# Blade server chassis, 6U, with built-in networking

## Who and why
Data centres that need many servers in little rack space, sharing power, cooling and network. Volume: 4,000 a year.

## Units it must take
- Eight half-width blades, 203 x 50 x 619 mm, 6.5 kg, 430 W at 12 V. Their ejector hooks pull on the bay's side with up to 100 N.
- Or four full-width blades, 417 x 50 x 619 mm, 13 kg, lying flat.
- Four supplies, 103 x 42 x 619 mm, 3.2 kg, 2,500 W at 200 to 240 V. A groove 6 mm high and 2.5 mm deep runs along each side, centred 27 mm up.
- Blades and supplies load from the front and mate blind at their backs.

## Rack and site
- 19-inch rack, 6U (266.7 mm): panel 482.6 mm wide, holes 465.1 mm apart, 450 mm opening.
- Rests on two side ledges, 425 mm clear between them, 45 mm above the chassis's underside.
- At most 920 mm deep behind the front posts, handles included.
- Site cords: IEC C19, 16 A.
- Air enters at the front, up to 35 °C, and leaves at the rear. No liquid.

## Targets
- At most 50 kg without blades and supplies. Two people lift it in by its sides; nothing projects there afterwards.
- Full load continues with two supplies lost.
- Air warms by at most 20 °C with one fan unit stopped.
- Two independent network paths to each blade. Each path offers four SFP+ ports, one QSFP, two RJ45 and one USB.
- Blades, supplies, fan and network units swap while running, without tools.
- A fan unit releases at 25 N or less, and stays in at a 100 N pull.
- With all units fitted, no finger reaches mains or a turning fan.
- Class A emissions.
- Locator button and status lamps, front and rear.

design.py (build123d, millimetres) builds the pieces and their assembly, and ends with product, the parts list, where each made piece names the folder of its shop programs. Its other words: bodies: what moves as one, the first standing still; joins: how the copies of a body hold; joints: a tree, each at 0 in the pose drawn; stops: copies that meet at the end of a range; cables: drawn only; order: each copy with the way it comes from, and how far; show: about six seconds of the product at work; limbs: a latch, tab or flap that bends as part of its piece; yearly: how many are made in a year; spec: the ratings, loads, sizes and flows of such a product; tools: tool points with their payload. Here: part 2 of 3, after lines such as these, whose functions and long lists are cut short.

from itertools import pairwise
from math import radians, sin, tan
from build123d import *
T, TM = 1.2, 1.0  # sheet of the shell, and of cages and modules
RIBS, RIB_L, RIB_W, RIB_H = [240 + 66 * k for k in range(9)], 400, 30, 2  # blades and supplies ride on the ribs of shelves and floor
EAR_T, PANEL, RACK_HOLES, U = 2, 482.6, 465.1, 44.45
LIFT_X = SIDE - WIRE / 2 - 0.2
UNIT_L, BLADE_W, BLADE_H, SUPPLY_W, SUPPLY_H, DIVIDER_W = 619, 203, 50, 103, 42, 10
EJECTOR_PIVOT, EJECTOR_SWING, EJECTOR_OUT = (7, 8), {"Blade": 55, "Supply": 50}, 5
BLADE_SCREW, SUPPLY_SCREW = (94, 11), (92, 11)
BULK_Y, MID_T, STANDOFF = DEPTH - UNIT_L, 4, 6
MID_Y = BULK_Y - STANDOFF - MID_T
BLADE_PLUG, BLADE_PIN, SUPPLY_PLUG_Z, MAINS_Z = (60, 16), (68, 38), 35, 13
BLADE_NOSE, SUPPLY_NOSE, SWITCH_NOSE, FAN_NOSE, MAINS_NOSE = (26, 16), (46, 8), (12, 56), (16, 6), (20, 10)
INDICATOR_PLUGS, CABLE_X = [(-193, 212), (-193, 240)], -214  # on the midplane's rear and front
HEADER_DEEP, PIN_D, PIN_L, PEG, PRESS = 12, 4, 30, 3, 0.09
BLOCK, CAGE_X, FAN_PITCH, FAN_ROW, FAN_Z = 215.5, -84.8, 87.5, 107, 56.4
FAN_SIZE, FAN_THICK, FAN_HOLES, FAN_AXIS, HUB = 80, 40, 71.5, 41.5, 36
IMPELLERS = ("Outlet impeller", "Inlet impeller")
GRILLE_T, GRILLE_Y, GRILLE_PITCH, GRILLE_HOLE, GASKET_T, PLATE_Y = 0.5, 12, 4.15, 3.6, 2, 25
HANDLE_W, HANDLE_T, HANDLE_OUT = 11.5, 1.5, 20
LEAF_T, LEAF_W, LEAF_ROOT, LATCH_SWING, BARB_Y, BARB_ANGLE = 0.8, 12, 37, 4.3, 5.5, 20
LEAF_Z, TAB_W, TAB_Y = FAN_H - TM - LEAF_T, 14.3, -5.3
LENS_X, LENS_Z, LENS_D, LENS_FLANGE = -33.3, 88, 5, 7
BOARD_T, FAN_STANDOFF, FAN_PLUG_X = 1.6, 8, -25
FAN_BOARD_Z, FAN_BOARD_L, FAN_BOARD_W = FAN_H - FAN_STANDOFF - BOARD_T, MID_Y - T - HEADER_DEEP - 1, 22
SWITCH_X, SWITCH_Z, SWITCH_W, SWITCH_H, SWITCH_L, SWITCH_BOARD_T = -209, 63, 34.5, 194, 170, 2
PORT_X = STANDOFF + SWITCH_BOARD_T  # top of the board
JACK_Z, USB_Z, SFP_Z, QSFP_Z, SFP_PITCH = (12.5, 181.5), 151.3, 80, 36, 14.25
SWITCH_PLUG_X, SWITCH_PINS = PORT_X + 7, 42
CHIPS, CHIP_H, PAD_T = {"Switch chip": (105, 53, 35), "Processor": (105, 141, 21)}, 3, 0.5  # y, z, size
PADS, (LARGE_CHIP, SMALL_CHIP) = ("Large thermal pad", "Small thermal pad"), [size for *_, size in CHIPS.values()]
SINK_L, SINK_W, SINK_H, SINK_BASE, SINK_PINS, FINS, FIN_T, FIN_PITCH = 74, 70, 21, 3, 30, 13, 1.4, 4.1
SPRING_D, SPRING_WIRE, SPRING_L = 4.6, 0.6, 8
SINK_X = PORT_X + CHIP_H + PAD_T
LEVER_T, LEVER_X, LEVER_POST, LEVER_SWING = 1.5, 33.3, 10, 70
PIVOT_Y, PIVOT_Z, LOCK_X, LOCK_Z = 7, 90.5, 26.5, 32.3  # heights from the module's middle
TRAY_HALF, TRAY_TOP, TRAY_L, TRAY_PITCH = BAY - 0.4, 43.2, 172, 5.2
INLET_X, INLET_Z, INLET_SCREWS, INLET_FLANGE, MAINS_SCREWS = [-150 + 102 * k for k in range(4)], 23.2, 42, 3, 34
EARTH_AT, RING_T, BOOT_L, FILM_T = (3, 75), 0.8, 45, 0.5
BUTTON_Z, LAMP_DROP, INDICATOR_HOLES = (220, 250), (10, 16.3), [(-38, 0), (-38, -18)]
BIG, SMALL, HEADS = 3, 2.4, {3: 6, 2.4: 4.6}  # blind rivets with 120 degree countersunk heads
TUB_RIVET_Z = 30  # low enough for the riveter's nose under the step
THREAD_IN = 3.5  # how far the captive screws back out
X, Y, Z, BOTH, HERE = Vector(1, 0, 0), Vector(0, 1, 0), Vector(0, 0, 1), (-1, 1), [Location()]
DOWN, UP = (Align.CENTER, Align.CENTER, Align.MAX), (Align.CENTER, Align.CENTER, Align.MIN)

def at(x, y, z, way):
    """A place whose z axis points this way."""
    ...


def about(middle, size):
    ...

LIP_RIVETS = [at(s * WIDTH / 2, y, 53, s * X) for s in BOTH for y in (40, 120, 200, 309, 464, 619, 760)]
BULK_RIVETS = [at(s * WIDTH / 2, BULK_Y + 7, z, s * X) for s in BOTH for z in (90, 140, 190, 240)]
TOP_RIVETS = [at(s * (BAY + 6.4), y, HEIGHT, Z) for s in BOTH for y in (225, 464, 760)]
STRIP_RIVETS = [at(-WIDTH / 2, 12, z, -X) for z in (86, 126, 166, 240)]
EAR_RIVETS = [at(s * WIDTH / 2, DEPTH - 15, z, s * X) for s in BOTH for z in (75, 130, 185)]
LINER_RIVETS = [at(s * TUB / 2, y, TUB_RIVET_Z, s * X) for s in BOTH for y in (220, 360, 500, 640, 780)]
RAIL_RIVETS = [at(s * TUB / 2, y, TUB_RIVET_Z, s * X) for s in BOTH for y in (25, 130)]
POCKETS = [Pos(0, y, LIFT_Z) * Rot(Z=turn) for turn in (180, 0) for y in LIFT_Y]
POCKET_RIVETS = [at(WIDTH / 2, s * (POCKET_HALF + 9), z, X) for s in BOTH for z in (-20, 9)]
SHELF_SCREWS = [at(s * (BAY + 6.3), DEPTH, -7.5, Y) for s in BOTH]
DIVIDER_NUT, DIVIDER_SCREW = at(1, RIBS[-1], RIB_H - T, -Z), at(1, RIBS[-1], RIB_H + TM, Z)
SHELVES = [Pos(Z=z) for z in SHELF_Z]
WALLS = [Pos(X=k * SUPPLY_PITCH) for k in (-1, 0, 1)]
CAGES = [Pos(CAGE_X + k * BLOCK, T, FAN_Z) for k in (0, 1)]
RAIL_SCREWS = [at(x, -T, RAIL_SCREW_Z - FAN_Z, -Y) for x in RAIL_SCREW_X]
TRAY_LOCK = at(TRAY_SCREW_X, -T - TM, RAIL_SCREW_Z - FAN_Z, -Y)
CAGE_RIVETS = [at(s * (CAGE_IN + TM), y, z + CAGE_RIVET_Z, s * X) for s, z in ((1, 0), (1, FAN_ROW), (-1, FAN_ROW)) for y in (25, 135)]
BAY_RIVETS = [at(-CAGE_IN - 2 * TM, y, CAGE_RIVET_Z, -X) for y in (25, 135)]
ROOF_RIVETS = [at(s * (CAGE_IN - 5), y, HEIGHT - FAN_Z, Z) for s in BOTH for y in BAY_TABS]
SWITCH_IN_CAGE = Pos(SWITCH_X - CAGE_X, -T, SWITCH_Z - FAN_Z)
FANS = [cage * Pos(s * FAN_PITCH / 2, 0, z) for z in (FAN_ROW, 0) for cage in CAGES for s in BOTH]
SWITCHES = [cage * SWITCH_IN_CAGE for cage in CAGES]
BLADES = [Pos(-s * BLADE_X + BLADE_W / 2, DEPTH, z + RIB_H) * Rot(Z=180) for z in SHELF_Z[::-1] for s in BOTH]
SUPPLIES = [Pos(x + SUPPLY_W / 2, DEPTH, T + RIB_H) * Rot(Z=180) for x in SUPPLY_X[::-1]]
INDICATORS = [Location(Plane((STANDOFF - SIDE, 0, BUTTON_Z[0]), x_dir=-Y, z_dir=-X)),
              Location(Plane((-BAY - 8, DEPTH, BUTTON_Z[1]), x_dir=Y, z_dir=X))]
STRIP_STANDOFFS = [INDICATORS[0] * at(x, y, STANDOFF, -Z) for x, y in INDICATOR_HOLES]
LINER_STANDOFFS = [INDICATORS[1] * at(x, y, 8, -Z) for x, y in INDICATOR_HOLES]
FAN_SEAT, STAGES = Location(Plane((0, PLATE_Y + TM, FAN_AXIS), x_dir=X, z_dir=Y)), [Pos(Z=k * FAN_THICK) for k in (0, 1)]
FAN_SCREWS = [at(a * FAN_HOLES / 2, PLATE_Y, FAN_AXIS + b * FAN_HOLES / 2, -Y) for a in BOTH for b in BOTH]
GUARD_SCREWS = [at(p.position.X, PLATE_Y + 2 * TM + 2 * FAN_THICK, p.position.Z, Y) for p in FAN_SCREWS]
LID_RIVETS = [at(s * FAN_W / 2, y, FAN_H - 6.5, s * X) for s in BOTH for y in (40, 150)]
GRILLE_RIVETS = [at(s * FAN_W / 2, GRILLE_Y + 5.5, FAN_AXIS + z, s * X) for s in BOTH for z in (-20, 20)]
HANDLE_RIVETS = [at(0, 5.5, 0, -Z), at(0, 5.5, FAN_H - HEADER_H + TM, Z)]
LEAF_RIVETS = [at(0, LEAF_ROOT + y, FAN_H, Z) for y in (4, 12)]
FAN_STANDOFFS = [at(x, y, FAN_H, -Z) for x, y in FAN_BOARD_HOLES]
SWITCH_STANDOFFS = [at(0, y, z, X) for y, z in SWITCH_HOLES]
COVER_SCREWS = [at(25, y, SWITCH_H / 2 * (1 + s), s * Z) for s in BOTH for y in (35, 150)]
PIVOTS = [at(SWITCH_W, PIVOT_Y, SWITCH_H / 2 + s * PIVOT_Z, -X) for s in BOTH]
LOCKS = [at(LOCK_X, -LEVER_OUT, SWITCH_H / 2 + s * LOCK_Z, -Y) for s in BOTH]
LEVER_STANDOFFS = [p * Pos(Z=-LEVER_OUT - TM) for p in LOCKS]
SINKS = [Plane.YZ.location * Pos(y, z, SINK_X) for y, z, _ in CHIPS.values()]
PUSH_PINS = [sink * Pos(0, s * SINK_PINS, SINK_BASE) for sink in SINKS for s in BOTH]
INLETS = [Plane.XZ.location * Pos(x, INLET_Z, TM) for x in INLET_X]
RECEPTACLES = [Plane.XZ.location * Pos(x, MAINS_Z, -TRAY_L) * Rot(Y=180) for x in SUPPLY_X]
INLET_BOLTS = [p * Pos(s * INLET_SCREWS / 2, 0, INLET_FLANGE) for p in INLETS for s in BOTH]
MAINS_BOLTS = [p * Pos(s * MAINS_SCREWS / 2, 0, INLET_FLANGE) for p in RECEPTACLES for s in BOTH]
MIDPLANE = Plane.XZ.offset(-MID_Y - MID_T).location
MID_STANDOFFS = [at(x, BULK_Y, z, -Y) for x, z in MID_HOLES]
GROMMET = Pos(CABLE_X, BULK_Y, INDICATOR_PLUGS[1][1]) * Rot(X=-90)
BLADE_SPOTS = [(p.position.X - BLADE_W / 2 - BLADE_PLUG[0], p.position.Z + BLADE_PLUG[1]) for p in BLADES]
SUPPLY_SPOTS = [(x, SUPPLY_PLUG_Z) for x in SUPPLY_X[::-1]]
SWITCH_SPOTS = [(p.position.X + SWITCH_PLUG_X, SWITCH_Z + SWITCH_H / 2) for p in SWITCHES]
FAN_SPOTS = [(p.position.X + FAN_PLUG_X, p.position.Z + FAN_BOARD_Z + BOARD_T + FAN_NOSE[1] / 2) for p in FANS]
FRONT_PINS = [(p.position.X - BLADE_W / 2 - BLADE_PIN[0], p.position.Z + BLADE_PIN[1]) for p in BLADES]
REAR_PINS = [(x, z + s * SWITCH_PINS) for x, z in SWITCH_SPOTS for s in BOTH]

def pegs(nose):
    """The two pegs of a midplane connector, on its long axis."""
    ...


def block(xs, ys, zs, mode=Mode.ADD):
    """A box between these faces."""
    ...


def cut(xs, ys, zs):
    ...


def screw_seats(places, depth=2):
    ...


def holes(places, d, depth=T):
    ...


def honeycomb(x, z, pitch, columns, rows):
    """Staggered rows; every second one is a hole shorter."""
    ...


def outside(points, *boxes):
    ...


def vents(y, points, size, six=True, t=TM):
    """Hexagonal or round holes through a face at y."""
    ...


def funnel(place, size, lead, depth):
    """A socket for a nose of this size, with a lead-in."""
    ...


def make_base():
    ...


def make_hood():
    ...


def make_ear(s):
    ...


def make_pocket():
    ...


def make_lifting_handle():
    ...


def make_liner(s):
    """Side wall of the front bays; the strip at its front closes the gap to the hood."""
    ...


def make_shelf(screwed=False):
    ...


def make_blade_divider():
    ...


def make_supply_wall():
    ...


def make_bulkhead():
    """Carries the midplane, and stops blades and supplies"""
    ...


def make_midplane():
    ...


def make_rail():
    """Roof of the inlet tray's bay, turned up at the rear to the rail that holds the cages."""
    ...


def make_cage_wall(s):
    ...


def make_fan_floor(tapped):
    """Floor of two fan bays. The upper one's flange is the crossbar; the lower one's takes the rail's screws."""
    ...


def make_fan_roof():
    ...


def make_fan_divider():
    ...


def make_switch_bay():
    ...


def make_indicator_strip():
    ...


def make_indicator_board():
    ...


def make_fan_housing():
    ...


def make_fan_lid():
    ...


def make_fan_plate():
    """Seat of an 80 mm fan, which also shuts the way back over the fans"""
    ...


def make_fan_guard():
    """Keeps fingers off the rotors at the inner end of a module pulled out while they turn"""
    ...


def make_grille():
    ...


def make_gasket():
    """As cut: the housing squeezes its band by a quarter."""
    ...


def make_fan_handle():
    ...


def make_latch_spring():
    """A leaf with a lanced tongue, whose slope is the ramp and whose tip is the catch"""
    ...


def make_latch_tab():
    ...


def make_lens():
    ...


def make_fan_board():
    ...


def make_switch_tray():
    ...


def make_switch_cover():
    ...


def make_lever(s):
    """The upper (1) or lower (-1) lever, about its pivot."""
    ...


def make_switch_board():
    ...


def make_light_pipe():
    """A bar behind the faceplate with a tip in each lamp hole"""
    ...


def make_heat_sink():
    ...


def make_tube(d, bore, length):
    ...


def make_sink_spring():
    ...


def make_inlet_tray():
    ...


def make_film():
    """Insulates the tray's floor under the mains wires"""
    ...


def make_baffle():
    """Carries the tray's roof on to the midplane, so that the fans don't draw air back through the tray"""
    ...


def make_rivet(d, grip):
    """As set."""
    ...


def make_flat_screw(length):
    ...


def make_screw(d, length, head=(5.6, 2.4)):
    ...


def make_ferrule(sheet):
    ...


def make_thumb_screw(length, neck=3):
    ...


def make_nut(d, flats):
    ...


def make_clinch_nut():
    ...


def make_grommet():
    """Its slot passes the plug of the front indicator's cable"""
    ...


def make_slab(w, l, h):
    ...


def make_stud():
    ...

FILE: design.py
def make_push_pin():
    reach = SINK_X + SINK_BASE - STANDOFF
    with BuildPart() as pin:
        with BuildSketch(Plane.XZ):
            Polygon((0, -reach - 3), (1, -reach - 3), (2, -reach), (1.5, -reach), (1.5, SPRING_L), (3, SPRING_L), (3, SPRING_L + 1.5), (0, SPRING_L + 1.5), align=None)
        revolve(axis=Axis.Z)
    return pin.part

def make_fan_frame():
    """Two stages in line; the air leaves at z = 0."""
    with BuildPart() as frame:
        with BuildSketch():
            RectangleRounded(FAN_SIZE, FAN_SIZE, 4)
            Circle(FAN_SIZE / 2 - 2, mode=Mode.SUBTRACT)
            with GridLocations(FAN_HOLES, FAN_HOLES, 2, 2):
                Circle(2.2, mode=Mode.SUBTRACT)
        extrude(amount=2 * FAN_THICK)
        with Locations(STAGES), PolarLocations((HUB + FAN_SIZE) / 4 - 1, 4, 45):
            Box((FAN_SIZE - HUB) / 2 + 2, 2.5, 4, align=UP)
        Hole(HUB / 2)
    return frame.part


def make_fan_motor():
    with BuildPart() as motor:
        with Locations(STAGES):
            Cylinder(HUB / 2, 5, align=UP)
        Cylinder(4, FAN_THICK + 36, align=UP)
    return motor.part


def make_impeller(hand):
    with BuildPart() as impeller:
        with PolarLocations(26, 5):
            with Locations((0, 0, 21)):
                Box(19.5, 1.5, 28, rotation=(40 * hand, 0, 0))
        with Locations((0, 0, 6)):
            Cylinder(HUB / 2 + 1, 30, align=UP)
        Hole(4.1)
    return impeller.part


def make_fan_plug():
    with BuildPart() as plug:
        block(about(FAN_PLUG_X, FAN_NOSE[0]), (FAN_BOARD_L - 11, MID_Y - T - 2), (0, FAN_NOSE[1]))
    return plug.part


def make_header(nose):
    """The compliant pins that carry the current and hold it in the board are left out"""
    with BuildPart() as header:
        Box(nose[0] + 6, nose[1] + 6, HEADER_DEEP, align=UP)
        funnel(Pos(Z=HEADER_DEEP), nose, 2.2, HEADER_DEEP - 1)
        with Locations(pegs(nose)):
            Cylinder((PEG + PRESS) / 2, MID_T - 0.5, align=DOWN)
    return header.part


def make_guide_pin():
    with BuildPart() as pin:
        with BuildSketch(Plane.XZ):
            Polygon((0, -MID_T - 3), (1.5, -MID_T - 3), (1.5, 0), (3, 0), (3, 2), (PIN_D / 2, 2), (PIN_D / 2, PIN_L - 4), (0.4, PIN_L), (0, PIN_L), align=None)
        revolve(axis=Axis.Z)
    return pin.part


def make_switch_plug():
    middle, back = SWITCH_H / 2, MID_Y - HEADER_DEEP - 1
    with BuildPart() as plug:
        block(about(SWITCH_PLUG_X, 14), (back - 18, back), about(middle, 2 * SWITCH_PINS))
        for s in BOTH:
            block(about(SWITCH_PLUG_X, 14), (back - 22, back), about(middle + s * SWITCH_PINS, 12))
        block(about(SWITCH_PLUG_X, SWITCH_NOSE[0]), (back, MID_Y - 2), about(middle, SWITCH_NOSE[1]))
        with Locations([at(SWITCH_PLUG_X, back, middle + s * SWITCH_PINS, Y) for s in BOTH]):
            CounterSinkHole(PIN_D / 2 + 0.1, 4, 19, 90)
    return plug.part


def make_jack():
    """RJ45, latch toward the board; the mouth is at y = 0."""
    with BuildPart() as jack:
        block((0, 13.6), (0, 21), about(0, 16))
        cut((4.6, 11.4), (0, 8.8), about(0, 11.9))
        cut((3.2, 11.4), (0, 11.3), about(0, 6.3))
        cut((1.2, 4), (0, 3), about(0, 4.06))
        cut((1.2, 4), (2.4, 11.3), about(0, 6.3))
    return jack.part


def make_usb():
    """USB-A, upright."""
    with BuildPart() as usb:
        block((0, 13.8), (0, 19), about(0, 5.8))
        cut(about(7.1, 12.5), (0, 9), about(0, 5.1))
        block(about(7.1, 11.1), (0.5, 9), (0.1, 1.9))
    return usb.part


def make_sfp_cage():
    """Four SFP+ ports with their connectors."""
    floor = 0.3
    with BuildPart() as cage:
        block((0, 9.6), (0, 49.1), about(0, 4 * SFP_PITCH + 0.4))
        for z in [(k - 1.5) * SFP_PITCH for k in range(4)]:
            cut((floor, floor + 8.95), (0, 48.8), about(z, 14))
            block((0, 5.4), (38.4, 47.6), about(z, 11.2))
            cut(about(floor + 2.75, 1.3), (38.4, 44.4), about(z, 9.4))
            cut((0, floor), (1.5, 4.6), about(z, 3))
    return cage.part


def make_qsfp_cage():
    stop = 37.5
    with BuildPart() as cage:
        block((0, 9.5), (0, stop + 11), about(0, 19.3))
        cut((0.35, 9.15), (0, stop + 10.7), about(0, 18.65))
        block((7.75, 9.2), (stop, stop + 0.3), about(0, 10))
        block((0, 5.35), (stop - 2.9, stop + 9.9), about(0, 18.2))
        cut(about(3.5, 1.2), (stop - 2.9, stop + 3.6), about(0, 16.6))
        cut((0.35, 2.2), (stop - 2.9, stop + 4.1), about(0, 18.2))  # the QSFP module's lower lip passes under the nose
        for s in BOTH:  # windows of the latch flaps
            cut((3, 6.5), (stop - 29.9 - 4, stop - 29.9), (s * 9, s * 10))
    return cage.part


def make_indicator(h, out):
    with BuildPart() as lamp:
        block((-10, -3), about(0, h + 1.6), (0, 4.6))
        block((-3, out), about(0, h), (0.3, 4.5) if out > 1 else (0.3, 3.3))
    return lamp.part


INLET_PINS = [(-6.5, 4), (6.5, 4), (0, -4)]  # IEC 60320, seen from outside: neutral, live, earth


def make_inlet():
    """C20: recess 29 x 21 and 20 deep."""
    with BuildPart() as inlet:
        with BuildSketch():
            RectangleRounded(53, 30, 6)
        extrude(amount=INLET_FLANGE)
        with BuildSketch(Plane.XY.offset(-18)):
            RectangleRounded(33, 25, 4)
        extrude(amount=18 + INLET_FLANGE + 1)
        with BuildSketch(Plane.XY.offset(-16)):
            RectangleRounded(29, 21, 3)
        extrude(amount=20, mode=Mode.SUBTRACT)
        with Locations(INLET_PINS):
            Box(6, 2, 40, mode=Mode.SUBTRACT)
        screw_seats([(s * INLET_SCREWS / 2, 0, INLET_FLANGE) for s in BOTH], INLET_FLANGE)
    return inlet.part


def make_boot():
    """Stretched over an inlet's tails; no finger passes the hole for the wires."""
    with BuildPart() as boot:
        with BuildSketch(Plane.XY.offset(-6)):
            RectangleRounded(36, 28, 5.5)
        extrude(amount=6 - BOOT_L)
        with BuildSketch(Plane.XY.offset(-6)):
            RectangleRounded(31.4, 23.6, 3.3)
        extrude(amount=8 - BOOT_L, mode=Mode.SUBTRACT)
        Hole(5.5)
    return boot.part


def make_receptacle():
    with BuildPart() as receptacle:
        Box(MAINS_SCREWS + 9, MAINS_NOSE[1] + 4, INLET_FLANGE, align=UP)
        block(about(0, MAINS_NOSE[0]), about(0, MAINS_NOSE[1]), (-10, BULK_Y + 10 - TRAY_L))
        screw_seats([(s * MAINS_SCREWS / 2, 0, INLET_FLANGE) for s in BOTH], INLET_FLANGE)
    return receptacle.part


def make_unit_case(w, h, screw):
    """Case of a blade or supply, seen from the front: x to the right, y inward."""
    with BuildPart() as case:
        block((0, w), (0, UNIT_L), (0, h))
        cut((1, w - 1), (2, UNIT_L), (1, h - 1))
        block((0, 22), (0, 20), (0, 7))
        cut((0, 21), (0, 19), (2.8, 5.2))  # the ejector's slot
        with Locations(at(screw[0], 0, screw[1], -Y)):
            Cylinder(4, 6, align=DOWN)
            Hole(1.5, 5)
    return case.part

def make_blade():
    plug, pin, face = BLADE_W / 2 + BLADE_PLUG[0], BLADE_W / 2 + BLADE_PIN[0], UNIT_L + STANDOFF - HEADER_DEEP - 1
    drives = (5, 87)
    with BuildPart() as blade:
        add(make_unit_case(BLADE_W, BLADE_H, BLADE_SCREW))
        block((plug - 16, plug + 16), (face - 25, face), (0, BLADE_PIN[1] + 6))
        block(about(plug, BLADE_NOSE[0]), (face, UNIT_L + STANDOFF - 2), about(BLADE_PLUG[1], BLADE_NOSE[1]))
        with Locations(at(pin, face, BLADE_PIN[1], Y)):
            CounterSinkHole(PIN_D / 2 + 0.1, 4, 19, 90)
        block((0, BLADE_W), (30, face), (0, 5))  # the server board and its memory
        with Locations([(x, 0) for x in (20, 100, 175)]):
            block((0, 8), (150, 450), (0, 38))
        with Locations([(x, 0) for x in drives]):
            block((0, 78), (-1.5, 2), (30, 48))
            block((4, 55), (0, 100), (31, 47))
            with Locations([(x, 0) for x in (3, 48, 56, 71)]):
                cut((0, 0.8), (-1.5, -0.7), (30, 48))
        block((135, 167), (-2, 0), (7, 14))  # console socket
        cut((140, 162), (-2, 1), (8.5, 12.5))
        with Locations([at(x, 0, z, -Y) for x, z in ((5, 11), (112, 12), (186, 12), (198, 11))]):
            Cylinder(2.2, 1.2)
        vents(-1.5, [p for x in drives for p in honeycomb(x + 60, 34, 3.8, 3, 4)], 3, t=3.5)
        vents(0, honeycomb(7, 21, 5.2, 37, 2) + honeycomb(170.8, 30, 5.2, 6, 4) + honeycomb(12.2, 12, 5.2, 5, 2), 4.2, t=2)
    return blade.part

def make_supply():
    middle, face, floor = SUPPLY_W / 2, UNIT_L + STANDOFF - HEADER_DEEP - 1, T + RIB_H
    with BuildPart() as supply:
        add(make_unit_case(SUPPLY_W, SUPPLY_H, SUPPLY_SCREW))
        for side, s in ((0, 1), (SUPPLY_W, -1)):  # grooves that pass the liners' rivets
            block((side, side + 3.5 * s), (24, UNIT_L), about(TUB_RIVET_Z - floor, 8))
            cut((side, side + 2.5 * s), (25, UNIT_L), about(TUB_RIVET_Z - floor, 6))
        block(about(middle, 54), (face - 20, face), (0, SUPPLY_H))
        block(about(middle, SUPPLY_NOSE[0]), (face, UNIT_L + STANDOFF - 2), about(SUPPLY_PLUG_Z - floor, SUPPLY_NOSE[1]))
        block(about(middle, 28), (face, UNIT_L), (0, 22))
        block(about(middle, 50), (60, face), (0, 20))  # the converter
        funnel(Pos(middle, UNIT_L, MAINS_Z - floor) * Rot(X=-90), MAINS_NOSE, 2.2, 11)
        block((2, SUPPLY_W - 2), (-3, 0), (29, 40))
        with Locations([at(x, -3, 35, -Y) for x in (86, 95)]):
            Cylinder(2.2, 2)
        vents(-3, honeycomb(8, 32.5, 4.6, 16, 2), 3.6, t=5)
        vents(0, outside(honeycomb(7, 4, 5.2, 18, 6), ((0, 25), (0, 10)), (about(SUPPLY_SCREW[0], 14), about(SUPPLY_SCREW[1], 14))), 4.2, t=2)
    return supply.part


def make_ejector(grip, out, screw, claw):
    with BuildPart() as ejector:
        with BuildSketch(Plane.XY.offset(3)):
            Polygon((-claw, 6.2), (4, 6.2), (15, -EJECTOR_OUT), (screw[0], -EJECTOR_OUT), (screw[0], 0), (19, 0), (10, 11), (4, 11), (-claw, 9), align=None)
        extrude(amount=2, dir=Z)
        block(about(screw[0], 13), (-EJECTOR_OUT, 0), (3, screw[1] + 8))
        block(grip, (-out, -EJECTOR_OUT + 2), (3, 20))
        cut((grip[0] + 2, grip[1] - 2), (2 - out, -EJECTOR_OUT), (0, 18))
        holes([at(screw[0], 0, screw[1], Y)], 3.1, 20)
    return ejector.part


# ---- Where the copies stand: the places of each kind of unit, and the places of its pieces in it
def front(spots):
    return [MIDPLANE * Pos(x, z) * Rot(Y=180) for x, z in spots]


def rear(spots):
    return [MIDPLANE * Pos(x, z, MID_T) for x, z in spots]


def port(z):
    return Pos(PORT_X, -0.5, z)


def board_screws(standoffs, height):
    return [p * Pos(Z=height) for p in standoffs]


UNITS = {
    "frame": (HERE, {
        "Base": HERE, "Hood": HERE, "Left ear": HERE, "Right ear": HERE, "Left liner": HERE, "Right liner": HERE, "Bulkhead": HERE, "Rail": HERE,
        "Indicator strip": HERE, "Shelf": SHELVES[::2], "Screwed shelf": SHELVES[1::2], "Supply wall": WALLS,
        "Shelf screw": [shelf * p for shelf in SHELVES[1::2] for p in SHELF_SCREWS], "Liner rivet": LINER_RIVETS, "Rail rivet": RAIL_RIVETS,
        "Lip rivet": LIP_RIVETS, "Bulkhead rivet": BULK_RIVETS, "Top rivet": TOP_RIVETS, "Strip rivet": STRIP_RIVETS, "Ear rivet": EAR_RIVETS,
        "Strip standoff": STRIP_STANDOFFS, "Liner standoff": LINER_STANDOFFS,
        "Midplane": [MIDPLANE], "Midplane standoff": MID_STANDOFFS, "Midplane screw": board_screws(MID_STANDOFFS, STANDOFF + MID_T),
        "Blade connector": front(BLADE_SPOTS), "Supply connector": front(SUPPLY_SPOTS), "Switch connector": rear(SWITCH_SPOTS),
        "Fan connector": rear(FAN_SPOTS), "Guide pin": front(FRONT_PINS) + rear(REAR_PINS), "Guide pin nut": rear(FRONT_PINS) + front(REAR_PINS),
        "Grommet": [GROMMET], "Air baffle": HERE}),
    "row": (SHELVES, {"Blade divider": HERE, "Divider nut": [DIVIDER_NUT], "Divider screw": [DIVIDER_SCREW]}),
    "pocket": (POCKETS, {"Handle pocket": HERE, "Lifting handle": [Pos(X=LIFT_X)], "Pocket rivet": POCKET_RIVETS}),
    "indicator": (INDICATORS, {
        "Indicator board": [Pos(Z=-BOARD_T)], "Locator button": HERE, "Status lamp": [Pos(Y=-drop) for drop in LAMP_DROP],
        "Indicator screw": [at(x, y, -BOARD_T, -Z) for x, y in INDICATOR_HOLES]}),
    "cage": (CAGES, {
        "Left cage wall": HERE, "Right cage wall": HERE, "Fan floor": HERE, "Crossbar": [Pos(Z=FAN_ROW)], "Fan roof": HERE + [Pos(Z=FAN_ROW)],
        "Fan divider": HERE + [Pos(Z=FAN_ROW)], "Switch bay": [SWITCH_IN_CAGE], "Cage rivet": CAGE_RIVETS, "Bay rivet": BAY_RIVETS, "Rail screw": RAIL_SCREWS,
        "Roof rivet": ROOF_RIVETS}),
    "fan": (FANS, {
        "Fan housing": HERE, "Fan lid": HERE, "Fan plate": HERE, "Grille": HERE, "Grille gasket": HERE, "Fan handle": HERE, "Latch spring": HERE,
        "Latch tab": HERE, "Lens": [at(LENS_X, TM, LENS_Z, -Y)], "Fan board": [Pos(Z=FAN_BOARD_Z)], "Fan plug": [Pos(Z=FAN_BOARD_Z + BOARD_T)],
        "Fan frame": [FAN_SEAT], "Fan motor": [FAN_SEAT], **{name: [FAN_SEAT * stage] for name, stage in zip(IMPELLERS, STAGES)},
        "Fan guard": [FAN_SEAT * Pos(Z=2 * FAN_THICK)], "Fan screw": FAN_SCREWS + GUARD_SCREWS,
        "Fan standoff": FAN_STANDOFFS, "Fan board screw": board_screws(FAN_STANDOFFS, FAN_STANDOFF + BOARD_T),
        "Lid rivet": LID_RIVETS, "Grille rivet": GRILLE_RIVETS, "Handle rivet": HANDLE_RIVETS, "Latch rivet": LEAF_RIVETS}),
    "switch": (SWITCHES, {
        "Switch tray": HERE, "Switch cover": HERE, "Switch board": [Plane.YZ.offset(STANDOFF).location], "Light pipe": HERE,
        "Lower lever": [Pos(0, PIVOT_Y, SWITCH_H / 2 - PIVOT_Z)], "Upper lever": [Pos(0, PIVOT_Y, SWITCH_H / 2 + PIVOT_Z)],
        "Pivot": PIVOTS, "Pivot screw": board_screws(PIVOTS, 3), "Lever ferrule": LOCKS, "Lever screw": LOCKS, "Lever standoff": LEVER_STANDOFFS,
        "Cover screw": COVER_SCREWS, "Switch standoff": SWITCH_STANDOFFS, "Switch board screw": board_screws(SWITCH_STANDOFFS, PORT_X), "Switch plug": HERE,
        "RJ45 jack": [port(z) for z in JACK_Z], "USB socket": [port(USB_Z)], "SFP cage": [port(SFP_Z)], "QSFP cage": [port(QSFP_Z)],
        **{chip: [p * Pos(Z=-PAD_T - CHIP_H)] for chip, p in zip(CHIPS, SINKS)}, **{pad: [p * Pos(Z=-PAD_T)] for pad, p in zip(PADS, SINKS)},
        "Heat sink": SINKS, "Push pin": PUSH_PINS, "Sink spring": PUSH_PINS}),
    "tray": (HERE, {
        "Inlet tray": HERE, "Insulating film": HERE, "Inlet screw": INLET_BOLTS + MAINS_BOLTS, "Mains receptacle": RECEPTACLES, "Inlet": INLETS,
        "Mains pin": [p * Pos(*pin, -26) for p in INLETS for pin in INLET_PINS[:2]], "Earth pin": [p * Pos(*INLET_PINS[2], -26) for p in INLETS],
        "Tray ferrule": [cage * TRAY_LOCK for cage in CAGES], "Tray screw": [cage * TRAY_LOCK for cage in CAGES],
        "Earth stud": [Pos(*EARTH_AT, T)], "Earth washer": [Pos(*EARTH_AT, T + TM)], "Earth lug": [Pos(*EARTH_AT, T + TM + k * RING_T) for k in range(1, 5)],
        "Earth nut": [Pos(*EARTH_AT, T + TM + 5 * RING_T)], "Inlet boot": INLETS}),
    "blade": (BLADES, {"Blade": HERE, "Blade ejector": HERE, "Blade screw": [at(BLADE_SCREW[0], -EJECTOR_OUT, BLADE_SCREW[1], -Y)]}),
    "supply": (SUPPLIES, {"Supply": HERE, "Supply ejector": HERE, "Supply screw": [at(SUPPLY_SCREW[0], -EJECTOR_OUT, SUPPLY_SCREW[1], -Y)]}),
}
PLACES = {name: [unit * p for unit in units for p in places] for units, pieces in UNITS.values() for name, places in pieces.items()}
EACH = {name: len(places) for _, pieces in UNITS.values() for name, places in pieces.items()}


def every(name, piece):
    return [place * piece for place in PLACES[name]]


if __name__ == "__main__":
    assembly = Compound(children=[
        *every("Base", make_base()),  # Base
        *every("Hood", make_hood()),  # Hood
        *every("Left ear", make_ear(-1)),  # Left ear
        *every("Right ear", make_ear(1)),  # Right ear
        *every("Handle pocket", make_pocket()),  # Handle pocket
        *every("Lifting handle", make_lifting_handle()),  # Lifting handle
        *every("Left liner", make_liner(-1)),  # Left liner
        *every("Right liner", make_liner(1)),  # Right liner
        *every("Shelf", make_shelf()),  # Shelf
        *every("Screwed shelf", make_shelf(True)),  # Screwed shelf
        *every("Blade divider", make_blade_divider()),  # Blade divider
        *every("Supply wall", make_supply_wall()),  # Supply wall
        *every("Bulkhead", make_bulkhead()),  # Bulkhead
        *every("Midplane", make_midplane()),  # Midplane
        *every("Blade connector", make_header(BLADE_NOSE)),  # Blade connector
        *every("Supply connector", make_header(SUPPLY_NOSE)),  # Supply connector
        *every("Switch connector", make_header(SWITCH_NOSE)),  # Switch connector
        *every("Fan connector", make_header(FAN_NOSE)),  # Fan connector
        *every("Guide pin", make_guide_pin()),  # Guide pin
        *every("Guide pin nut", make_nut(3, 5.5)),  # Guide pin nut
        *every("Grommet", make_grommet()),  # Grommet
        *every("Midplane standoff", make_tube(4.2, 3, STANDOFF)),  # Midplane standoff
        *every("Midplane screw", make_screw(3, 8)),  # Midplane screw
        *every("Rail", make_rail()),  # Rail
        *every("Air baffle", make_baffle()),  # Air baffle
        *every("Left cage wall", make_cage_wall(-1)),  # Left cage wall
        *every("Right cage wall", make_cage_wall(1)),  # Right cage wall
        *every("Fan floor", make_fan_floor(True)),  # Fan floor
        *every("Crossbar", make_fan_floor(False)),  # Crossbar
        *every("Fan roof", make_fan_roof()),  # Fan roof
        *every("Fan divider", make_fan_divider()),  # Fan divider
        *every("Switch bay", make_switch_bay()),  # Switch bay
        *every("Indicator strip", make_indicator_strip()),  # Indicator strip
        *every("Indicator board", make_indicator_board()),  # Indicator board
        *every("Locator button", make_indicator(4.2, 1.5)),  # Locator button
        *every("Status lamp", make_indicator(2, 0.2)),  # Status lamp
        *every("Strip standoff", make_tube(4.2, 3, STANDOFF)),  # Strip standoff
        *every("Liner standoff", make_tube(4.2, 3, 8)),  # Liner standoff
        *every("Indicator screw", make_screw(3, 6, (5.7, 1.65))),  # Indicator screw
        *every("Lip rivet", make_rivet(BIG, 2 * T)),  # Lip rivet
        *every("Bulkhead rivet", make_rivet(BIG, 2 * T)),  # Bulkhead rivet
        *every("Top rivet", make_rivet(BIG, 2 * T)),  # Top rivet
        *every("Liner rivet", make_rivet(BIG, 2 * T)),  # Liner rivet
        *every("Rail rivet", make_rivet(BIG, 2 * T)),  # Rail rivet
        *every("Strip rivet", make_rivet(BIG, 2 * T)),  # Strip rivet
        *every("Pocket rivet", make_rivet(BIG, 2 * T)),  # Pocket rivet
        *every("Ear rivet", make_rivet(BIG, T + EAR_T)),  # Ear rivet
        *every("Cage rivet", make_rivet(SMALL, 2 * TM)),  # Cage rivet
        *every("Bay rivet", make_rivet(SMALL, 3 * TM)),  # Bay rivet
        *every("Roof rivet", make_rivet(SMALL, T + TM)),  # Roof rivet
        *every("Rail screw", make_flat_screw(5)),  # Rail screw
        *every("Divider nut", make_clinch_nut()),  # Divider nut
        *every("Divider screw", make_screw(3, 4, (5.7, 1.65))),  # Divider screw
        *every("Shelf screw", make_screw(3, 6)),  # Shelf screw
        *every("Fan housing", make_fan_housing()),  # Fan housing
        *every("Fan lid", make_fan_lid()),  # Fan lid
        *every("Fan plate", make_fan_plate()),  # Fan plate
        *every("Grille", make_grille()),  # Grille
        *every("Grille gasket", make_gasket()),  # Grille gasket
        *every("Fan handle", make_fan_handle()),  # Fan handle
        *every("Latch spring", make_latch_spring()),  # Latch spring
        *every("Latch tab", make_latch_tab()),  # Latch tab
        *every("Lens", make_lens()),  # Lens
        *every("Fan board", make_fan_board()),  # Fan board
        *every("Fan plug", make_fan_plug()),  # Fan plug
        *every("Fan frame", make_fan_frame()),  # Fan frame
        *every("Fan motor", make_fan_motor()),  # Fan motor
        *every("Outlet impeller", make_impeller(-1)),  # Outlet impeller
        *every("Inlet impeller", make_impeller(1)),  # Inlet impeller
        *every("Fan guard", make_fan_guard()),  # Fan guard
        *every("Fan screw", make_screw(5, 12, (7, 2))),  # Fan screw
        *every("Fan standoff", make_tube(4.2, 3, FAN_STANDOFF)),  # Fan standoff
        *every("Fan board screw", make_screw(3, 6)),  # Fan board screw
        *every("Lid rivet", make_rivet(SMALL, 2 * TM)),  # Lid rivet
        *every("Grille rivet", make_rivet(SMALL, 2 * TM + GRILLE_T)),  # Grille rivet
        *every("Handle rivet", make_rivet(SMALL, TM + HANDLE_T)),  # Handle rivet
        *every("Latch rivet", make_rivet(SMALL, TM + LEAF_T)),  # Latch rivet

        *every("Switch tray", make_switch_tray()),  # Switch tray
        *every("Switch cover", make_switch_cover()),  # Switch cover
        *every("Lower lever", make_lever(-1)),  # Lower lever
        *every("Upper lever", make_lever(1)),  # Upper lever
        *every("Pivot", make_tube(4.2, 3, 3)),  # Pivot
        *every("Pivot screw", make_screw(3, 3)),  # Pivot screw
        *every("Lever ferrule", make_ferrule(LEVER_T)),  # Lever ferrule
        *every("Lever screw", make_thumb_screw(LEVER_T + THREAD_IN - 0.5)),  # Lever screw
        *every("Lever standoff", make_tube(4.2, 3, LEVER_POST)),  # Lever standoff
        *every("Cover screw", make_flat_screw(5)),  # Cover screw
        *every("Switch board", make_switch_board()),  # Switch board
        *every("Light pipe", make_light_pipe()),  # Light pipe
        *every("Switch standoff", make_tube(4.2, 3, STANDOFF)),  # Switch standoff
        *every("Switch board screw", make_screw(3, 6)),  # Switch board screw
        *every("Switch plug", make_switch_plug()),  # Switch plug
        *every("RJ45 jack", make_jack()),  # RJ45 jack
        *every("USB socket", make_usb()),  # USB socket
        *every("SFP cage", make_sfp_cage()),  # SFP cage
        *every("QSFP cage", make_qsfp_cage()),  # QSFP cage
        *every("Switch chip", make_slab(LARGE_CHIP, LARGE_CHIP, CHIP_H)),  # Switch chip

        *every("Processor", make_slab(SMALL_CHIP, SMALL_CHIP, CHIP_H)),  # Processor
        *every("Large thermal pad", make_slab(LARGE_CHIP, LARGE_CHIP, PAD_T)),  # Large thermal pad
        *every("Small thermal pad", make_slab(SMALL_CHIP, SMALL_CHIP, PAD_T)),  # Small thermal pad
        *every("Heat sink", make_heat_sink()),  # Heat sink
        *every("Push pin", make_push_pin()),  # Push pin
        *every("Sink spring", make_sink_spring()),  # Sink spring
        *every("Inlet tray", make_inlet_tray()),  # Inlet tray
        *every("Insulating film", make_film()),  # Insulating film
        *every("Inlet", make_inlet()),  # Inlet
        *every("Mains pin", make_slab(6, 2, 24)),  # Mains pin
        *every("Earth pin", make_slab(6, 2, 27)),  # Earth pin
        *every("Inlet boot", make_boot()),  # Inlet boot
        *every("Mains receptacle", make_receptacle()),  # Mains receptacle
        *every("Inlet screw", make_flat_screw(8)),  # Inlet screw
        *every("Tray ferrule", make_ferrule(TM)),  # Tray ferrule
        *every("Tray screw", make_thumb_screw(TM + T + THREAD_IN - 0.5)),  # Tray screw
        *every("Earth stud", make_stud()),  # Earth stud
        *every("Earth washer", make_tube(8, 4.3, RING_T)),  # Earth washer
        *every("Earth lug", make_tube(9, 4.3, RING_T)),  # Earth lug
        *every("Earth nut", make_nut(4, 7)),  # Earth nut
        *every("Blade", make_blade()),  # Blade
        *every("Blade ejector", make_ejector((35, 88), 14, BLADE_SCREW, 2.5)),  # Blade ejector
        *every("Blade screw", make_thumb_screw(EJECTOR_OUT + THREAD_IN - 0.5, 0)),  # Blade screw
        *every("Supply", make_supply()),  # Supply
        *every("Supply ejector", make_ejector((9, 40), 10, SUPPLY_SCREW, 1.4)),  # Supply ejector
        *every("Supply screw", make_thumb_screw(EJECTOR_OUT + THREAD_IN - 0.5, 0)),  # Supply screw
    ])


# ---- Pieces
def all_of(name, unit=None):
    """The copies of a piece, or those in one unit."""
    numbers = range(len(PLACES[name])) if unit is None else range(unit * EACH[name], (unit + 1) * EACH[name])
    return [f"{name}-{k + 1}" for k in numbers]


def made(material, finish, *names, **more):
    return {name: {"folder": name.lower().replace(" ", "_"), "material": material, "finish": finish, **more} for name in names}


def bought(what, finish, *names, **more):
    return {name: {"bought": what, "finish": finish, **more} for name in names}


def thread(d, start, end, pitch=0.5):
    return [{"male": True, "d": d, "pitch": pitch, "from": [0, 0, start], "to": [0, 0, end]}]


def screw_seat(x, z):
    return [{"male": False, "d": 3, "pitch": 0.5, "from": [x, 0, z], "to": [x, 5, z]}]


ZINC, BLUE, BLACK, STEEL, BRIGHT = "zinc steel", "#375d72", "black plastic", "steel", "stainless steel"
FAN = "counter-rotating fan 80 x 80 12 V 64 W 159 CFM 1150 Pa"
BLADE, SUPPLY = "half-width blade server 12 V 430 W", "power supply 230 V to 12 V 2500 W, fused"
INLET, CAPTIVE = "IEC 60320 C20 inlet 250 V 16 A", "captive panel screw M3"


def rivets(d, grip, *names):
    return bought(f"countersunk blind rivet {d} x {grip:g}", ZINC, *names, material=STEEL, set=True)


def captive_thread(length):
    return thread(3, THREAD_IN + 0.5 - length, -length)


PIECES = {
    **made("galvanised steel DX51D", ZINC, "Base", "Hood", "Handle pocket", "Left liner", "Right liner", "Shelf", "Screwed shelf", "Blade divider",
           "Supply wall", "Bulkhead", "Rail", "Fan floor", "Crossbar", "Fan roof", "Switch bay", "Indicator strip", "Fan lid", "Grille", "Fan guard",
           "Switch tray", "Switch cover", "Inlet tray"),
    **made("steel DC01", ZINC, "Left ear", "Right ear", "Left cage wall", "Right cage wall", "Fan divider", "Fan housing"),
    **made("structural steel S355", BLUE + " paint", "Fan handle", "Lower lever", "Upper lever"),
    **made("steel DC01", "blackened steel", "Fan plate"),
    **made("structural steel S355", ZINC, "Lifting handle"),
    **made("stainless spring steel 301", BRIGHT, "Latch spring", flexible=True),
    **made("stainless steel 304", BRIGHT, "Sink spring"),
    **made("PC-ABS V0", BLUE + " plastic", "Latch tab"),
    **made("PC", "clear", "Lens", "Light pipe"),
    **made("PC V0", BLACK, "Insulating film", "Air baffle"),
    **made("foam", "#6f6458 plastic", "Grille gasket"),
    **made("aluminium 6063-T6", "aluminium", "Heat sink"),
    **made("FR4", "green plastic", "Midplane", "Switch board", "Fan board", "Indicator board"),
    **rivets(BIG, 2 * T, "Lip rivet", "Bulkhead rivet", "Top rivet", "Liner rivet", "Rail rivet", "Strip rivet", "Pocket rivet"),
    **rivets(BIG, T + EAR_T, "Ear rivet"), **rivets(SMALL, T + TM, "Roof rivet"),
    **rivets(SMALL, 2 * TM, "Cage rivet", "Lid rivet"), **rivets(SMALL, 3 * TM, "Bay rivet"), **rivets(SMALL, TM + LEAF_T, "Latch rivet"),
    **rivets(SMALL, TM + HANDLE_T, "Grille rivet", "Handle rivet"),
    # the screws of fan and switch modules have a locking patch
    **bought("undercut countersunk screw M3x5", ZINC, "Rail screw", "Cover screw", material=STEEL, threads=thread(3, -0.75, -5)),
    **bought("undercut countersunk screw M3x8", ZINC, "Inlet screw", material=STEEL, threads=thread(3, -0.75, -8)),
    **bought("ISO7045 M3x6", ZINC, "Shelf screw", "Fan board screw", "Switch board screw"), **bought("ISO7045 M3x8", ZINC, "Midplane screw"),
    **bought("ISO7045 M3x3", ZINC, "Pivot screw"), **bought("ISO7380 M3x4", ZINC, "Divider screw"), **bought("ISO7380 M3x6", ZINC, "Indicator screw"),
    **bought("thread-forming fan screw 5 x 12", "blackened steel", "Fan screw", material=STEEL, threads=thread(5, -TM, -12, -1.8)),
    **bought("STANDOFF M3x6", ZINC, "Midplane standoff", "Strip standoff", "Switch standoff"), **bought("CLINCH M3", ZINC, "Divider nut"),
    **bought("STANDOFF M3x8", ZINC, "Liner standoff", "Fan standoff"), **bought("STANDOFF M3x3", ZINC, "Pivot"),
    **bought("STANDOFF M3x10", ZINC, "Lever standoff"),
    **bought("STUD M4x10", ZINC, "Earth stud"), **bought("ISO4032 M4", ZINC, "Earth nut"),
    **bought("toothed washer M4", ZINC, "Earth washer", material=STEEL), **bought("ring terminal M4", "brass", "Earth lug", material="brass"),
    **bought(CAPTIVE + " short", BRIGHT, "Lever ferrule", material=STEEL), **bought(CAPTIVE, BRIGHT, "Tray ferrule", material=STEEL),
    **bought(CAPTIVE + " short", BRIGHT, "Lever screw", material=STEEL, threads=captive_thread(LEVER_T + THREAD_IN - 0.5)),
    **bought(CAPTIVE, BRIGHT, "Tray screw", material=STEEL, threads=captive_thread(TM + T + THREAD_IN - 0.5)),
    **bought(FAN, BLACK, "Fan frame", material="PBT-GF30 V0", grams=170), **bought(FAN, BLACK, *IMPELLERS, material="PBT-GF30 V0", grams=60),
    **bought(FAN, "#8d8983 paint", "Fan motor", material=STEEL, grams=100),
    **bought("press-fit blade connector, power and signal, 12 V 60 A", BLACK, "Blade connector", grams=18),
    **bought("press-fit power connector 12 V 220 A with a share pin and a short enable pin", BLACK, "Supply connector", grams=40),
    **bought("press-fit backplane connector 25 Gb/s", BLACK, "Switch connector", grams=20),
    **bought("press-fit blind-mate connector 8-pole 12 V 8 A", BLACK, "Fan connector", grams=4),
    **bought("backplane guide pin 4 x 30 with M3 stud", BRIGHT, "Guide pin", material=BRIGHT, threads=thread(3, -2, -MID_T - 3)),
    **bought("ISO4032 M3", ZINC, "Guide pin nut"), **bought("rectangular grommet 5 x 10", "black rubber", "Grommet", material="rubber"),
    **bought("right-angle blind-mate plug 8-pole 12 V 8 A", BLACK, "Fan plug", grams=4),
    **bought("right-angle backplane receptacle with two guide sockets", BLACK, "Switch plug", grams=45),
    **bought("shielded RJ45 jack", BRIGHT, "RJ45 jack", inside=BLACK, grams=5), **bought("upright USB-A socket", BRIGHT, "USB socket", inside=BLACK, grams=3),
    **bought("SFP+ cage 1 x 4 with connectors", "nickel", "SFP cage", material="nickel silver", grams=25),
    **bought("QSFP cage with connector", "nickel", "QSFP cage", material="nickel silver", grams=10),
    **bought("Ethernet switch chip 30 W", BLACK, "Switch chip", grams=14), **bought("management processor 8 W", BLACK, "Processor", grams=5),
    **bought("thermal pad 35 x 35 x 0.5, 5 W/mK", "grey rubber", PADS[0], material="silicone"),
    **bought("thermal pad 21 x 21 x 0.5, 5 W/mK", "grey rubber", PADS[1], material="silicone"),
    **bought("heat sink push pin 3 mm", BLACK, "Push pin", material="PA6", flexible=True),
    **bought("right-angle lit push switch 3.3 V", "dark grey plastic", "Locator button", grams=1),
    **bought("right-angle LED lamp 2 x 3", "clear", "Status lamp", grams=0.3),
    **bought(INLET, "#2e2e31 plastic", "Inlet", material="PA6-GF30 V0"), **bought(INLET, "nickel", "Mains pin", "Earth pin", material="brass"),
    **bought("touch-proof blind-mate mains receptacle 3-pole 250 V 20 A, float 1", BLACK, "Mains receptacle", material="PBT-GF30 V0"),
    **bought("insulating boot for a C20 inlet, V0", "black rubber", "Inlet boot", material="rubber"),
    **bought(BLADE, "#b4b5b7 paint", "Blade", prop=True, grams=6400, threads=screw_seat(*BLADE_SCREW)),
    **bought(SUPPLY, "#6d7072 paint", "Supply", grams=3100, threads=screw_seat(*SUPPLY_SCREW)),
    **bought(BLADE, BLUE + " paint", "Blade ejector", prop=True, grams=40), **bought(SUPPLY, BLUE + " paint", "Supply ejector", grams=40),
    **bought(BLADE, BRIGHT, "Blade screw", prop=True, grams=5, threads=captive_thread(EJECTOR_OUT + THREAD_IN - 0.5)),
    **bought(SUPPLY, BRIGHT, "Supply screw", grams=5, threads=captive_thread(EJECTOR_OUT + THREAD_IN - 0.5)),
}


def joined(how, *pairs):
    """Each copy of the first piece to the copy of the second that it stands on; several second pieces share the copies in turn."""
    joins = []
    for name, on in pairs:
        names = [on] if isinstance(on, str) else on
        hosts = [copy for unit in range(len(PLACES[names[0]]) // EACH[names[0]]) for host in names for copy in all_of(host, unit)]
        joins += [[copy, hosts[k * len(hosts) // len(PLACES[name])], how] for k, copy in enumerate(all_of(name))]
    return joins


LINERS, ROW_SHELVES = ("Left liner", "Right liner"), [f"{name}-{n}" for n in (1, 2) for name in ("Shelf", "Screwed shelf")]
RIVETED = {  # the sheets under each rivet's head and under its upset end
    "Lip": ("Hood", "Base"), "Bulkhead": ("Hood", "Bulkhead"), "Top": ("Hood", LINERS), "Ear": ("Hood", ("Left ear", "Right ear")),
    "Pocket": ("Hood", "Handle pocket"), "Strip": ("Hood", "Indicator strip"), "Liner": ("Base", LINERS), "Rail": ("Base", "Rail"),
    "Roof": ("Hood", ("Left cage wall", "Right cage wall")),
    "Cage": (("Right cage wall", "Right cage wall", "Left cage wall"), ("Fan floor", "Crossbar", "Crossbar")), "Bay": ("Switch bay", "Fan floor"),
    "Lid": ("Fan housing", "Fan lid"), "Grille": ("Fan housing", "Grille"), "Latch": ("Fan lid", "Latch spring"),
    "Handle": (("Fan housing", "Fan lid"), "Fan handle")}
JOINS = [
    # standoffs, nuts and stud clinch themselves into the sheet, ferrules are knurled and flared, boots stretch on
    *joined("press", *[(name, "Midplane") for name in ("Blade connector", "Supply connector", "Switch connector", "Fan connector")],
            ("Midplane standoff", "Bulkhead"), ("Strip standoff", "Indicator strip"), ("Liner standoff", "Left liner"), ("Fan standoff", "Fan lid"),
            ("Switch standoff", "Switch tray"), ("Pivot", "Switch cover"), ("Earth stud", "Inlet tray"), ("Tray ferrule", "Inlet tray"),
            ("Lever ferrule", ("Lower lever", "Upper lever")), ("Lever standoff", "Switch tray"), ("Inlet boot", "Inlet")),
    *[[f"Divider nut-{k + 1}", shelf, "press"] for k, shelf in enumerate(ROW_SHELVES)],
    *joined("solder", *[(name, "Switch board") for name in ("RJ45 jack", "USB socket", "SFP cage", "QSFP cage", "Switch plug", *CHIPS)],
            ("Fan plug", "Fan board"), ("Locator button", "Indicator board"), ("Status lamp", "Indicator board")),
    *joined("glue", ("Grille gasket", "Grille"), ("Insulating film", "Inlet tray"), ("Air baffle", "Rail"), ("Heat sink", PADS)),  # all self-adhesive
    *joined("stake", *[(f"{rivet} rivet", sheet) for rivet, sheets in RIVETED.items() for sheet in sheets]),  # blind rivets, set by their mandrels
    *joined("snap", ("Push pin", "Switch board"), ("Grommet", "Bulkhead")),
    *joined("overmould", ("Latch tab", "Latch spring")),
]

# ---- What moves
BODIES, JOINTS, STOPS, LIMBS = {"frame": []}, [], [], []


def point(place, *local):
    return list((place * Pos(*local)).position)


def joint(name, kind, on, copies, place, axis, **more):
    """A joint and the body that it moves, both of this name."""
    for body in BODIES.values():
        body[:] = [copy for copy in body if copy not in copies]
    BODIES[name] = copies
    JOINTS.append({"name": name, "type": kind, "on": on, "moves": name, "at": place, "axis": list(axis), **more})


def unit_copies(kind, k):
    return [copy for name in UNITS[kind][1] for copy in all_of(name, k)]


def captive_screw(name, on, piece, k, way):
    """It leaves its thread, but stays in its ferrule and goes with its lever, ejector or tray"""
    joint(name, "screw", on, [f"{piece}-{k + 1}"], point(PLACES[piece][k], 0, 0, 0), way, pitch=0.5, range=[0, UNDO], comes_out=True)
    return {name: UNDO}


UNDO = THREAD_IN / 0.5 * 360
for k, place in enumerate(FANS):
    n = k + 1
    joint(f"fan {n}", "slide", "frame", unit_copies("fan", k), point(place, 0, 0, 0), -Y, range=[0, MID_Y], comes_out=True, after={f"latch {n}": LATCH_SWING})
    LIMBS.append({"name": f"latch {n}", "of": f"Latch spring-{n}", "box": [[-8, -10, 85], [8, LEAF_ROOT, 98]], "at": point(place, 0, LEAF_ROOT, LEAF_Z + LEAF_T / 2),
                  "axis": list(X), "range": [0, LATCH_SWING], "with": [f"Latch tab-{n}"]})
    STOPS.append({"joint": f"fan {n}", "at": 0, "between": [f"Fan housing-{n}", f"{'Crossbar' if k < 4 else 'Fan floor'}-{k % 4 // 2 + 1}"]})
    for letter, impeller, way in zip("ab", IMPELLERS, (Y, -Y)):
        joint(f"rotor {n}{letter}", "hinge", f"fan {n}", [f"{impeller}-{n}"], point(place * FAN_SEAT, 0, 0, 0), way)
for k, place in enumerate(SWITCHES):
    n, free = k + 1, {}
    joint(f"switch {n}", "slide", "frame", unit_copies("switch", k), point(place, 0, 0, 0), -Y, range=[0, MID_Y], comes_out=True, after=free)
    STOPS.append({"joint": f"switch {n}", "at": 0, "between": [f"Switch cover-{n}", f"Switch bay-{n}"]})
    for j, (s, side) in enumerate(zip(BOTH, ("Lower", "Upper"))):
        lever, screw = f"{side.lower()} lever {n}", f"{side.lower()} screw {n}"
        # the range ends where the heel meets the bay; a further 20 degrees pry the module out of its connector
        joint(lever, "hinge", f"switch {n}", [f"{side} lever-{n}", all_of("Lever ferrule", k)[j]], point(place * PIVOTS[j], 0, 0, 0), -s * X,
              range=[0, LEVER_SWING], after={screw: UNDO}, holds_by="hand")
        free |= {**captive_screw(screw, f"switch {n}", "Lever screw", 2 * k + j, -Y), lever: LEVER_SWING}
        STOPS += [{"joint": lever, "at": angle, "between": [f"{side} lever-{n}", stop]}
                  for angle, stop in ((0, all_of("Lever standoff", k)[j]), (LEVER_SWING, f"Switch bay-{n}"))]
for kind, places in (("Blade", BLADES), ("Supply", SUPPLIES)):
    for k, place in enumerate(places):
        unit, free = f"{kind.lower()} {k + 1}", {}
        joint(unit, "slide", "frame", [f"{kind}-{k + 1}"], point(place, 0, 0, 0), Y, range=[0, UNIT_L + STANDOFF], comes_out=True, after=free)
        joint(f"{unit} ejector", "hinge", unit, [f"{kind} ejector-{k + 1}"], point(place, *EJECTOR_PIVOT, 0), -Z, range=[0, EJECTOR_SWING[kind]],
              after={f"{unit} screw": UNDO})
        free |= {**captive_screw(f"{unit} screw", unit, f"{kind} screw", k, Y), f"{unit} ejector": EJECTOR_SWING[kind]}
        STOPS.append({"joint": unit, "at": 0, "between": [f"{kind}-{k + 1}", "Bulkhead-1"]})
joint("tray", "slide", "frame", unit_copies("tray", 0), [0, 0, T], -Y, range=[0, BULK_Y + 12], comes_out=True, after={f"tray screw {n}": UNDO for n in (1, 2)})
STOPS.append({"joint": "tray", "at": 0, "between": ["Inlet tray-1", "Rail-1"]})
for k in (0, 1):
    captive_screw(f"tray screw {k + 1}", "frame", "Tray screw", k, -Y)
for k, place in enumerate(PLACES["Lifting handle"]):
    joint(f"handle {k + 1}", "hinge", "frame", [f"Lifting handle-{k + 1}"], point(place, 0, 0, 0), Y if k < 2 else -Y, range=[0, 90], holds_by="hand")
    STOPS.append({"joint": f"handle {k + 1}", "at": 90, "between": [f"Lifting handle-{k + 1}", "Hood-1"]})


# ---- Wires
def wire(d, colour, body, *stations):
    return {"d": d, "finish": f"{colour} plastic", "through": [[body, list(where), list(way)] for where, way in stations]}


CABLES = []
for inlet, receptacle, lug in zip(INLETS, RECEPTACLES, PLACES["Earth lug"]):  # neutral, live and earth to each supply; earth to the stud as well
    tails = [[(point(inlet, x, z, -26), Y), (point(inlet, x / 3, z / 2, -BOOT_L), Y)] for x, z in INLET_PINS]
    for tail, pole, colour in zip(tails, (-6, 6, 0), ("blue", "brown", "green")):
        CABLES.append(wire(3.4, colour, "tray", *tail, (point(receptacle, -pole, 0, -10), Y)))
    side = X if inlet.position.X < EARTH_AT[0] else -X
    CABLES.append(wire(3.4, "green", "tray", *tails[2], (lug.position + RING_T / 2 * Z - 4.5 * side, side)))
FAN_HEADERS = (112, 128)  # along the fan board
for k, place in enumerate(FANS):
    for j, y in enumerate(FAN_HEADERS):
        CABLES.append(wire(2, "black", f"fan {k + 1}", (point(place, -8, PLATE_Y + (j + 1) * FAN_THICK - 10, FAN_AXIS + FAN_SIZE / 2), Z),
                           (point(place, -8, y - 12, LENS_Z), Y), (point(place, FAN_PLUG_X + 3, y, LENS_Z), -X)))
for place, (x, z), way, before, face in zip(INDICATORS, INDICATOR_PLUGS, (Y, -Y), (MID_Y - 8, BULK_Y), (MID_Y - 2, MID_Y + MID_T + 2)):
    CABLES.append(wire(3, "black", "frame", (point(place, -44, -9, 1.5), way), ((CABLE_X, before, z), way), ((x - 7, face, z), X)))


# ---- Order of assembly
def put(way, travel, *copies):
    """One step; a list of moves in place of the way leads from the copies' place outward."""
    move = {"path": [list(v) for v in way]} if isinstance(way, list) else {"from": list(way), "travel": travel}
    return [{"put": [c for some in copies for c in ([some] if isinstance(some, str) else some)], **move}]


def along_axis(name, unit=None, travel=12, sign=1):
    """Fasteners and the like come along their own axes."""
    ways = {}
    for copy in all_of(name, unit):
        way = Plane(PLACES[name][int(copy.rpartition("-")[2]) - 1]).z_dir * sign
        ways.setdefault(tuple(round(v) for v in way), []).append(copy)
    return [step for way, copies in ways.items() for step in put(way, travel, copies)]


def first(*copies):
    return [{"put": list(copies)}]


def group(name, way, travel, *steps):
    return [{"group": name, "steps": sum(steps, [])}] + put(way, travel, f"@{name}")


def indicator(k, way):
    return group(f"indicator {k + 1}", way, 15, first(f"Indicator board-{k + 1}"), along_axis("Locator button", k), along_axis("Status lamp", k)) + \
        along_axis("Indicator screw", k)


def row(k):
    return group(f"row {k + 1}", X, 20, first(ROW_SHELVES[k]), along_axis("Divider nut", k))


def cage(k):
    n, roofs, dividers = k + 1, all_of("Fan roof", k), all_of("Fan divider", k)
    return group(f"cage {n}", Z, 220, first(f"Fan floor-{n}"), put(Z, 10, dividers[0]), put(Z, 10, roofs[0]), put(Z, 10, f"Crossbar-{n}"),
                 put(Z, 10, dividers[1]), put(Z, 10, roofs[1]), put(-X, 10, f"Left cage wall-{n}"), put(X, 10, f"Right cage wall-{n}"),
                 along_axis("Cage rivet", k), put(-X, 10, f"Switch bay-{n}"), along_axis("Bay rivet", k)) + along_axis("Rail screw", k)


def pocket(k):
    way = X if k < 2 else -X
    return group(f"pocket {k + 1}", way, 20, first(f"Handle pocket-{k + 1}"), put(-way, 15, f"Lifting handle-{k + 1}")) + along_axis("Pocket rivet", k)


def fan_module(k):
    n, fans, handle_rivets = k + 1, [all_of(name, k) for name in ("Fan frame", "Fan motor", *IMPELLERS)], all_of("Handle rivet", k)
    return group(
        f"fan {n}", -Y, 200, first(f"Fan housing-{n}"),
        group(f"fans {n}", Z, 100, first(f"Fan plate-{n}"), put(Y, 10, *fans), put(Y, 10, f"Fan guard-{n}"), along_axis("Fan screw", k, 15)),
        put(Z, 100, f"Grille-{n}"), along_axis("Grille rivet", k), put(Z, 100, f"Grille gasket-{n}"),
        group(f"lid {n}", Z, 100, first(f"Fan lid-{n}"), along_axis("Fan standoff", k, sign=-1), put(Y, 8, f"Lens-{n}"),
              put(-Y, 15, f"Fan handle-{n}"), put(Z, 20, handle_rivets[1]),
              group(f"latch {n}", -Y, 70, first(f"Latch spring-{n}"), put(-Y, 20, f"Latch tab-{n}")),  # the tab is moulded over the leaf
              along_axis("Latch rivet", k),
              group(f"fan board {n}", [10 * Y, -20 * Z], None, first(f"Fan board-{n}"), put(Z, 10, f"Fan plug-{n}")), along_axis("Fan board screw", k)),
        along_axis("Lid rivet", k), put(-Z, 12, handle_rivets[0]))
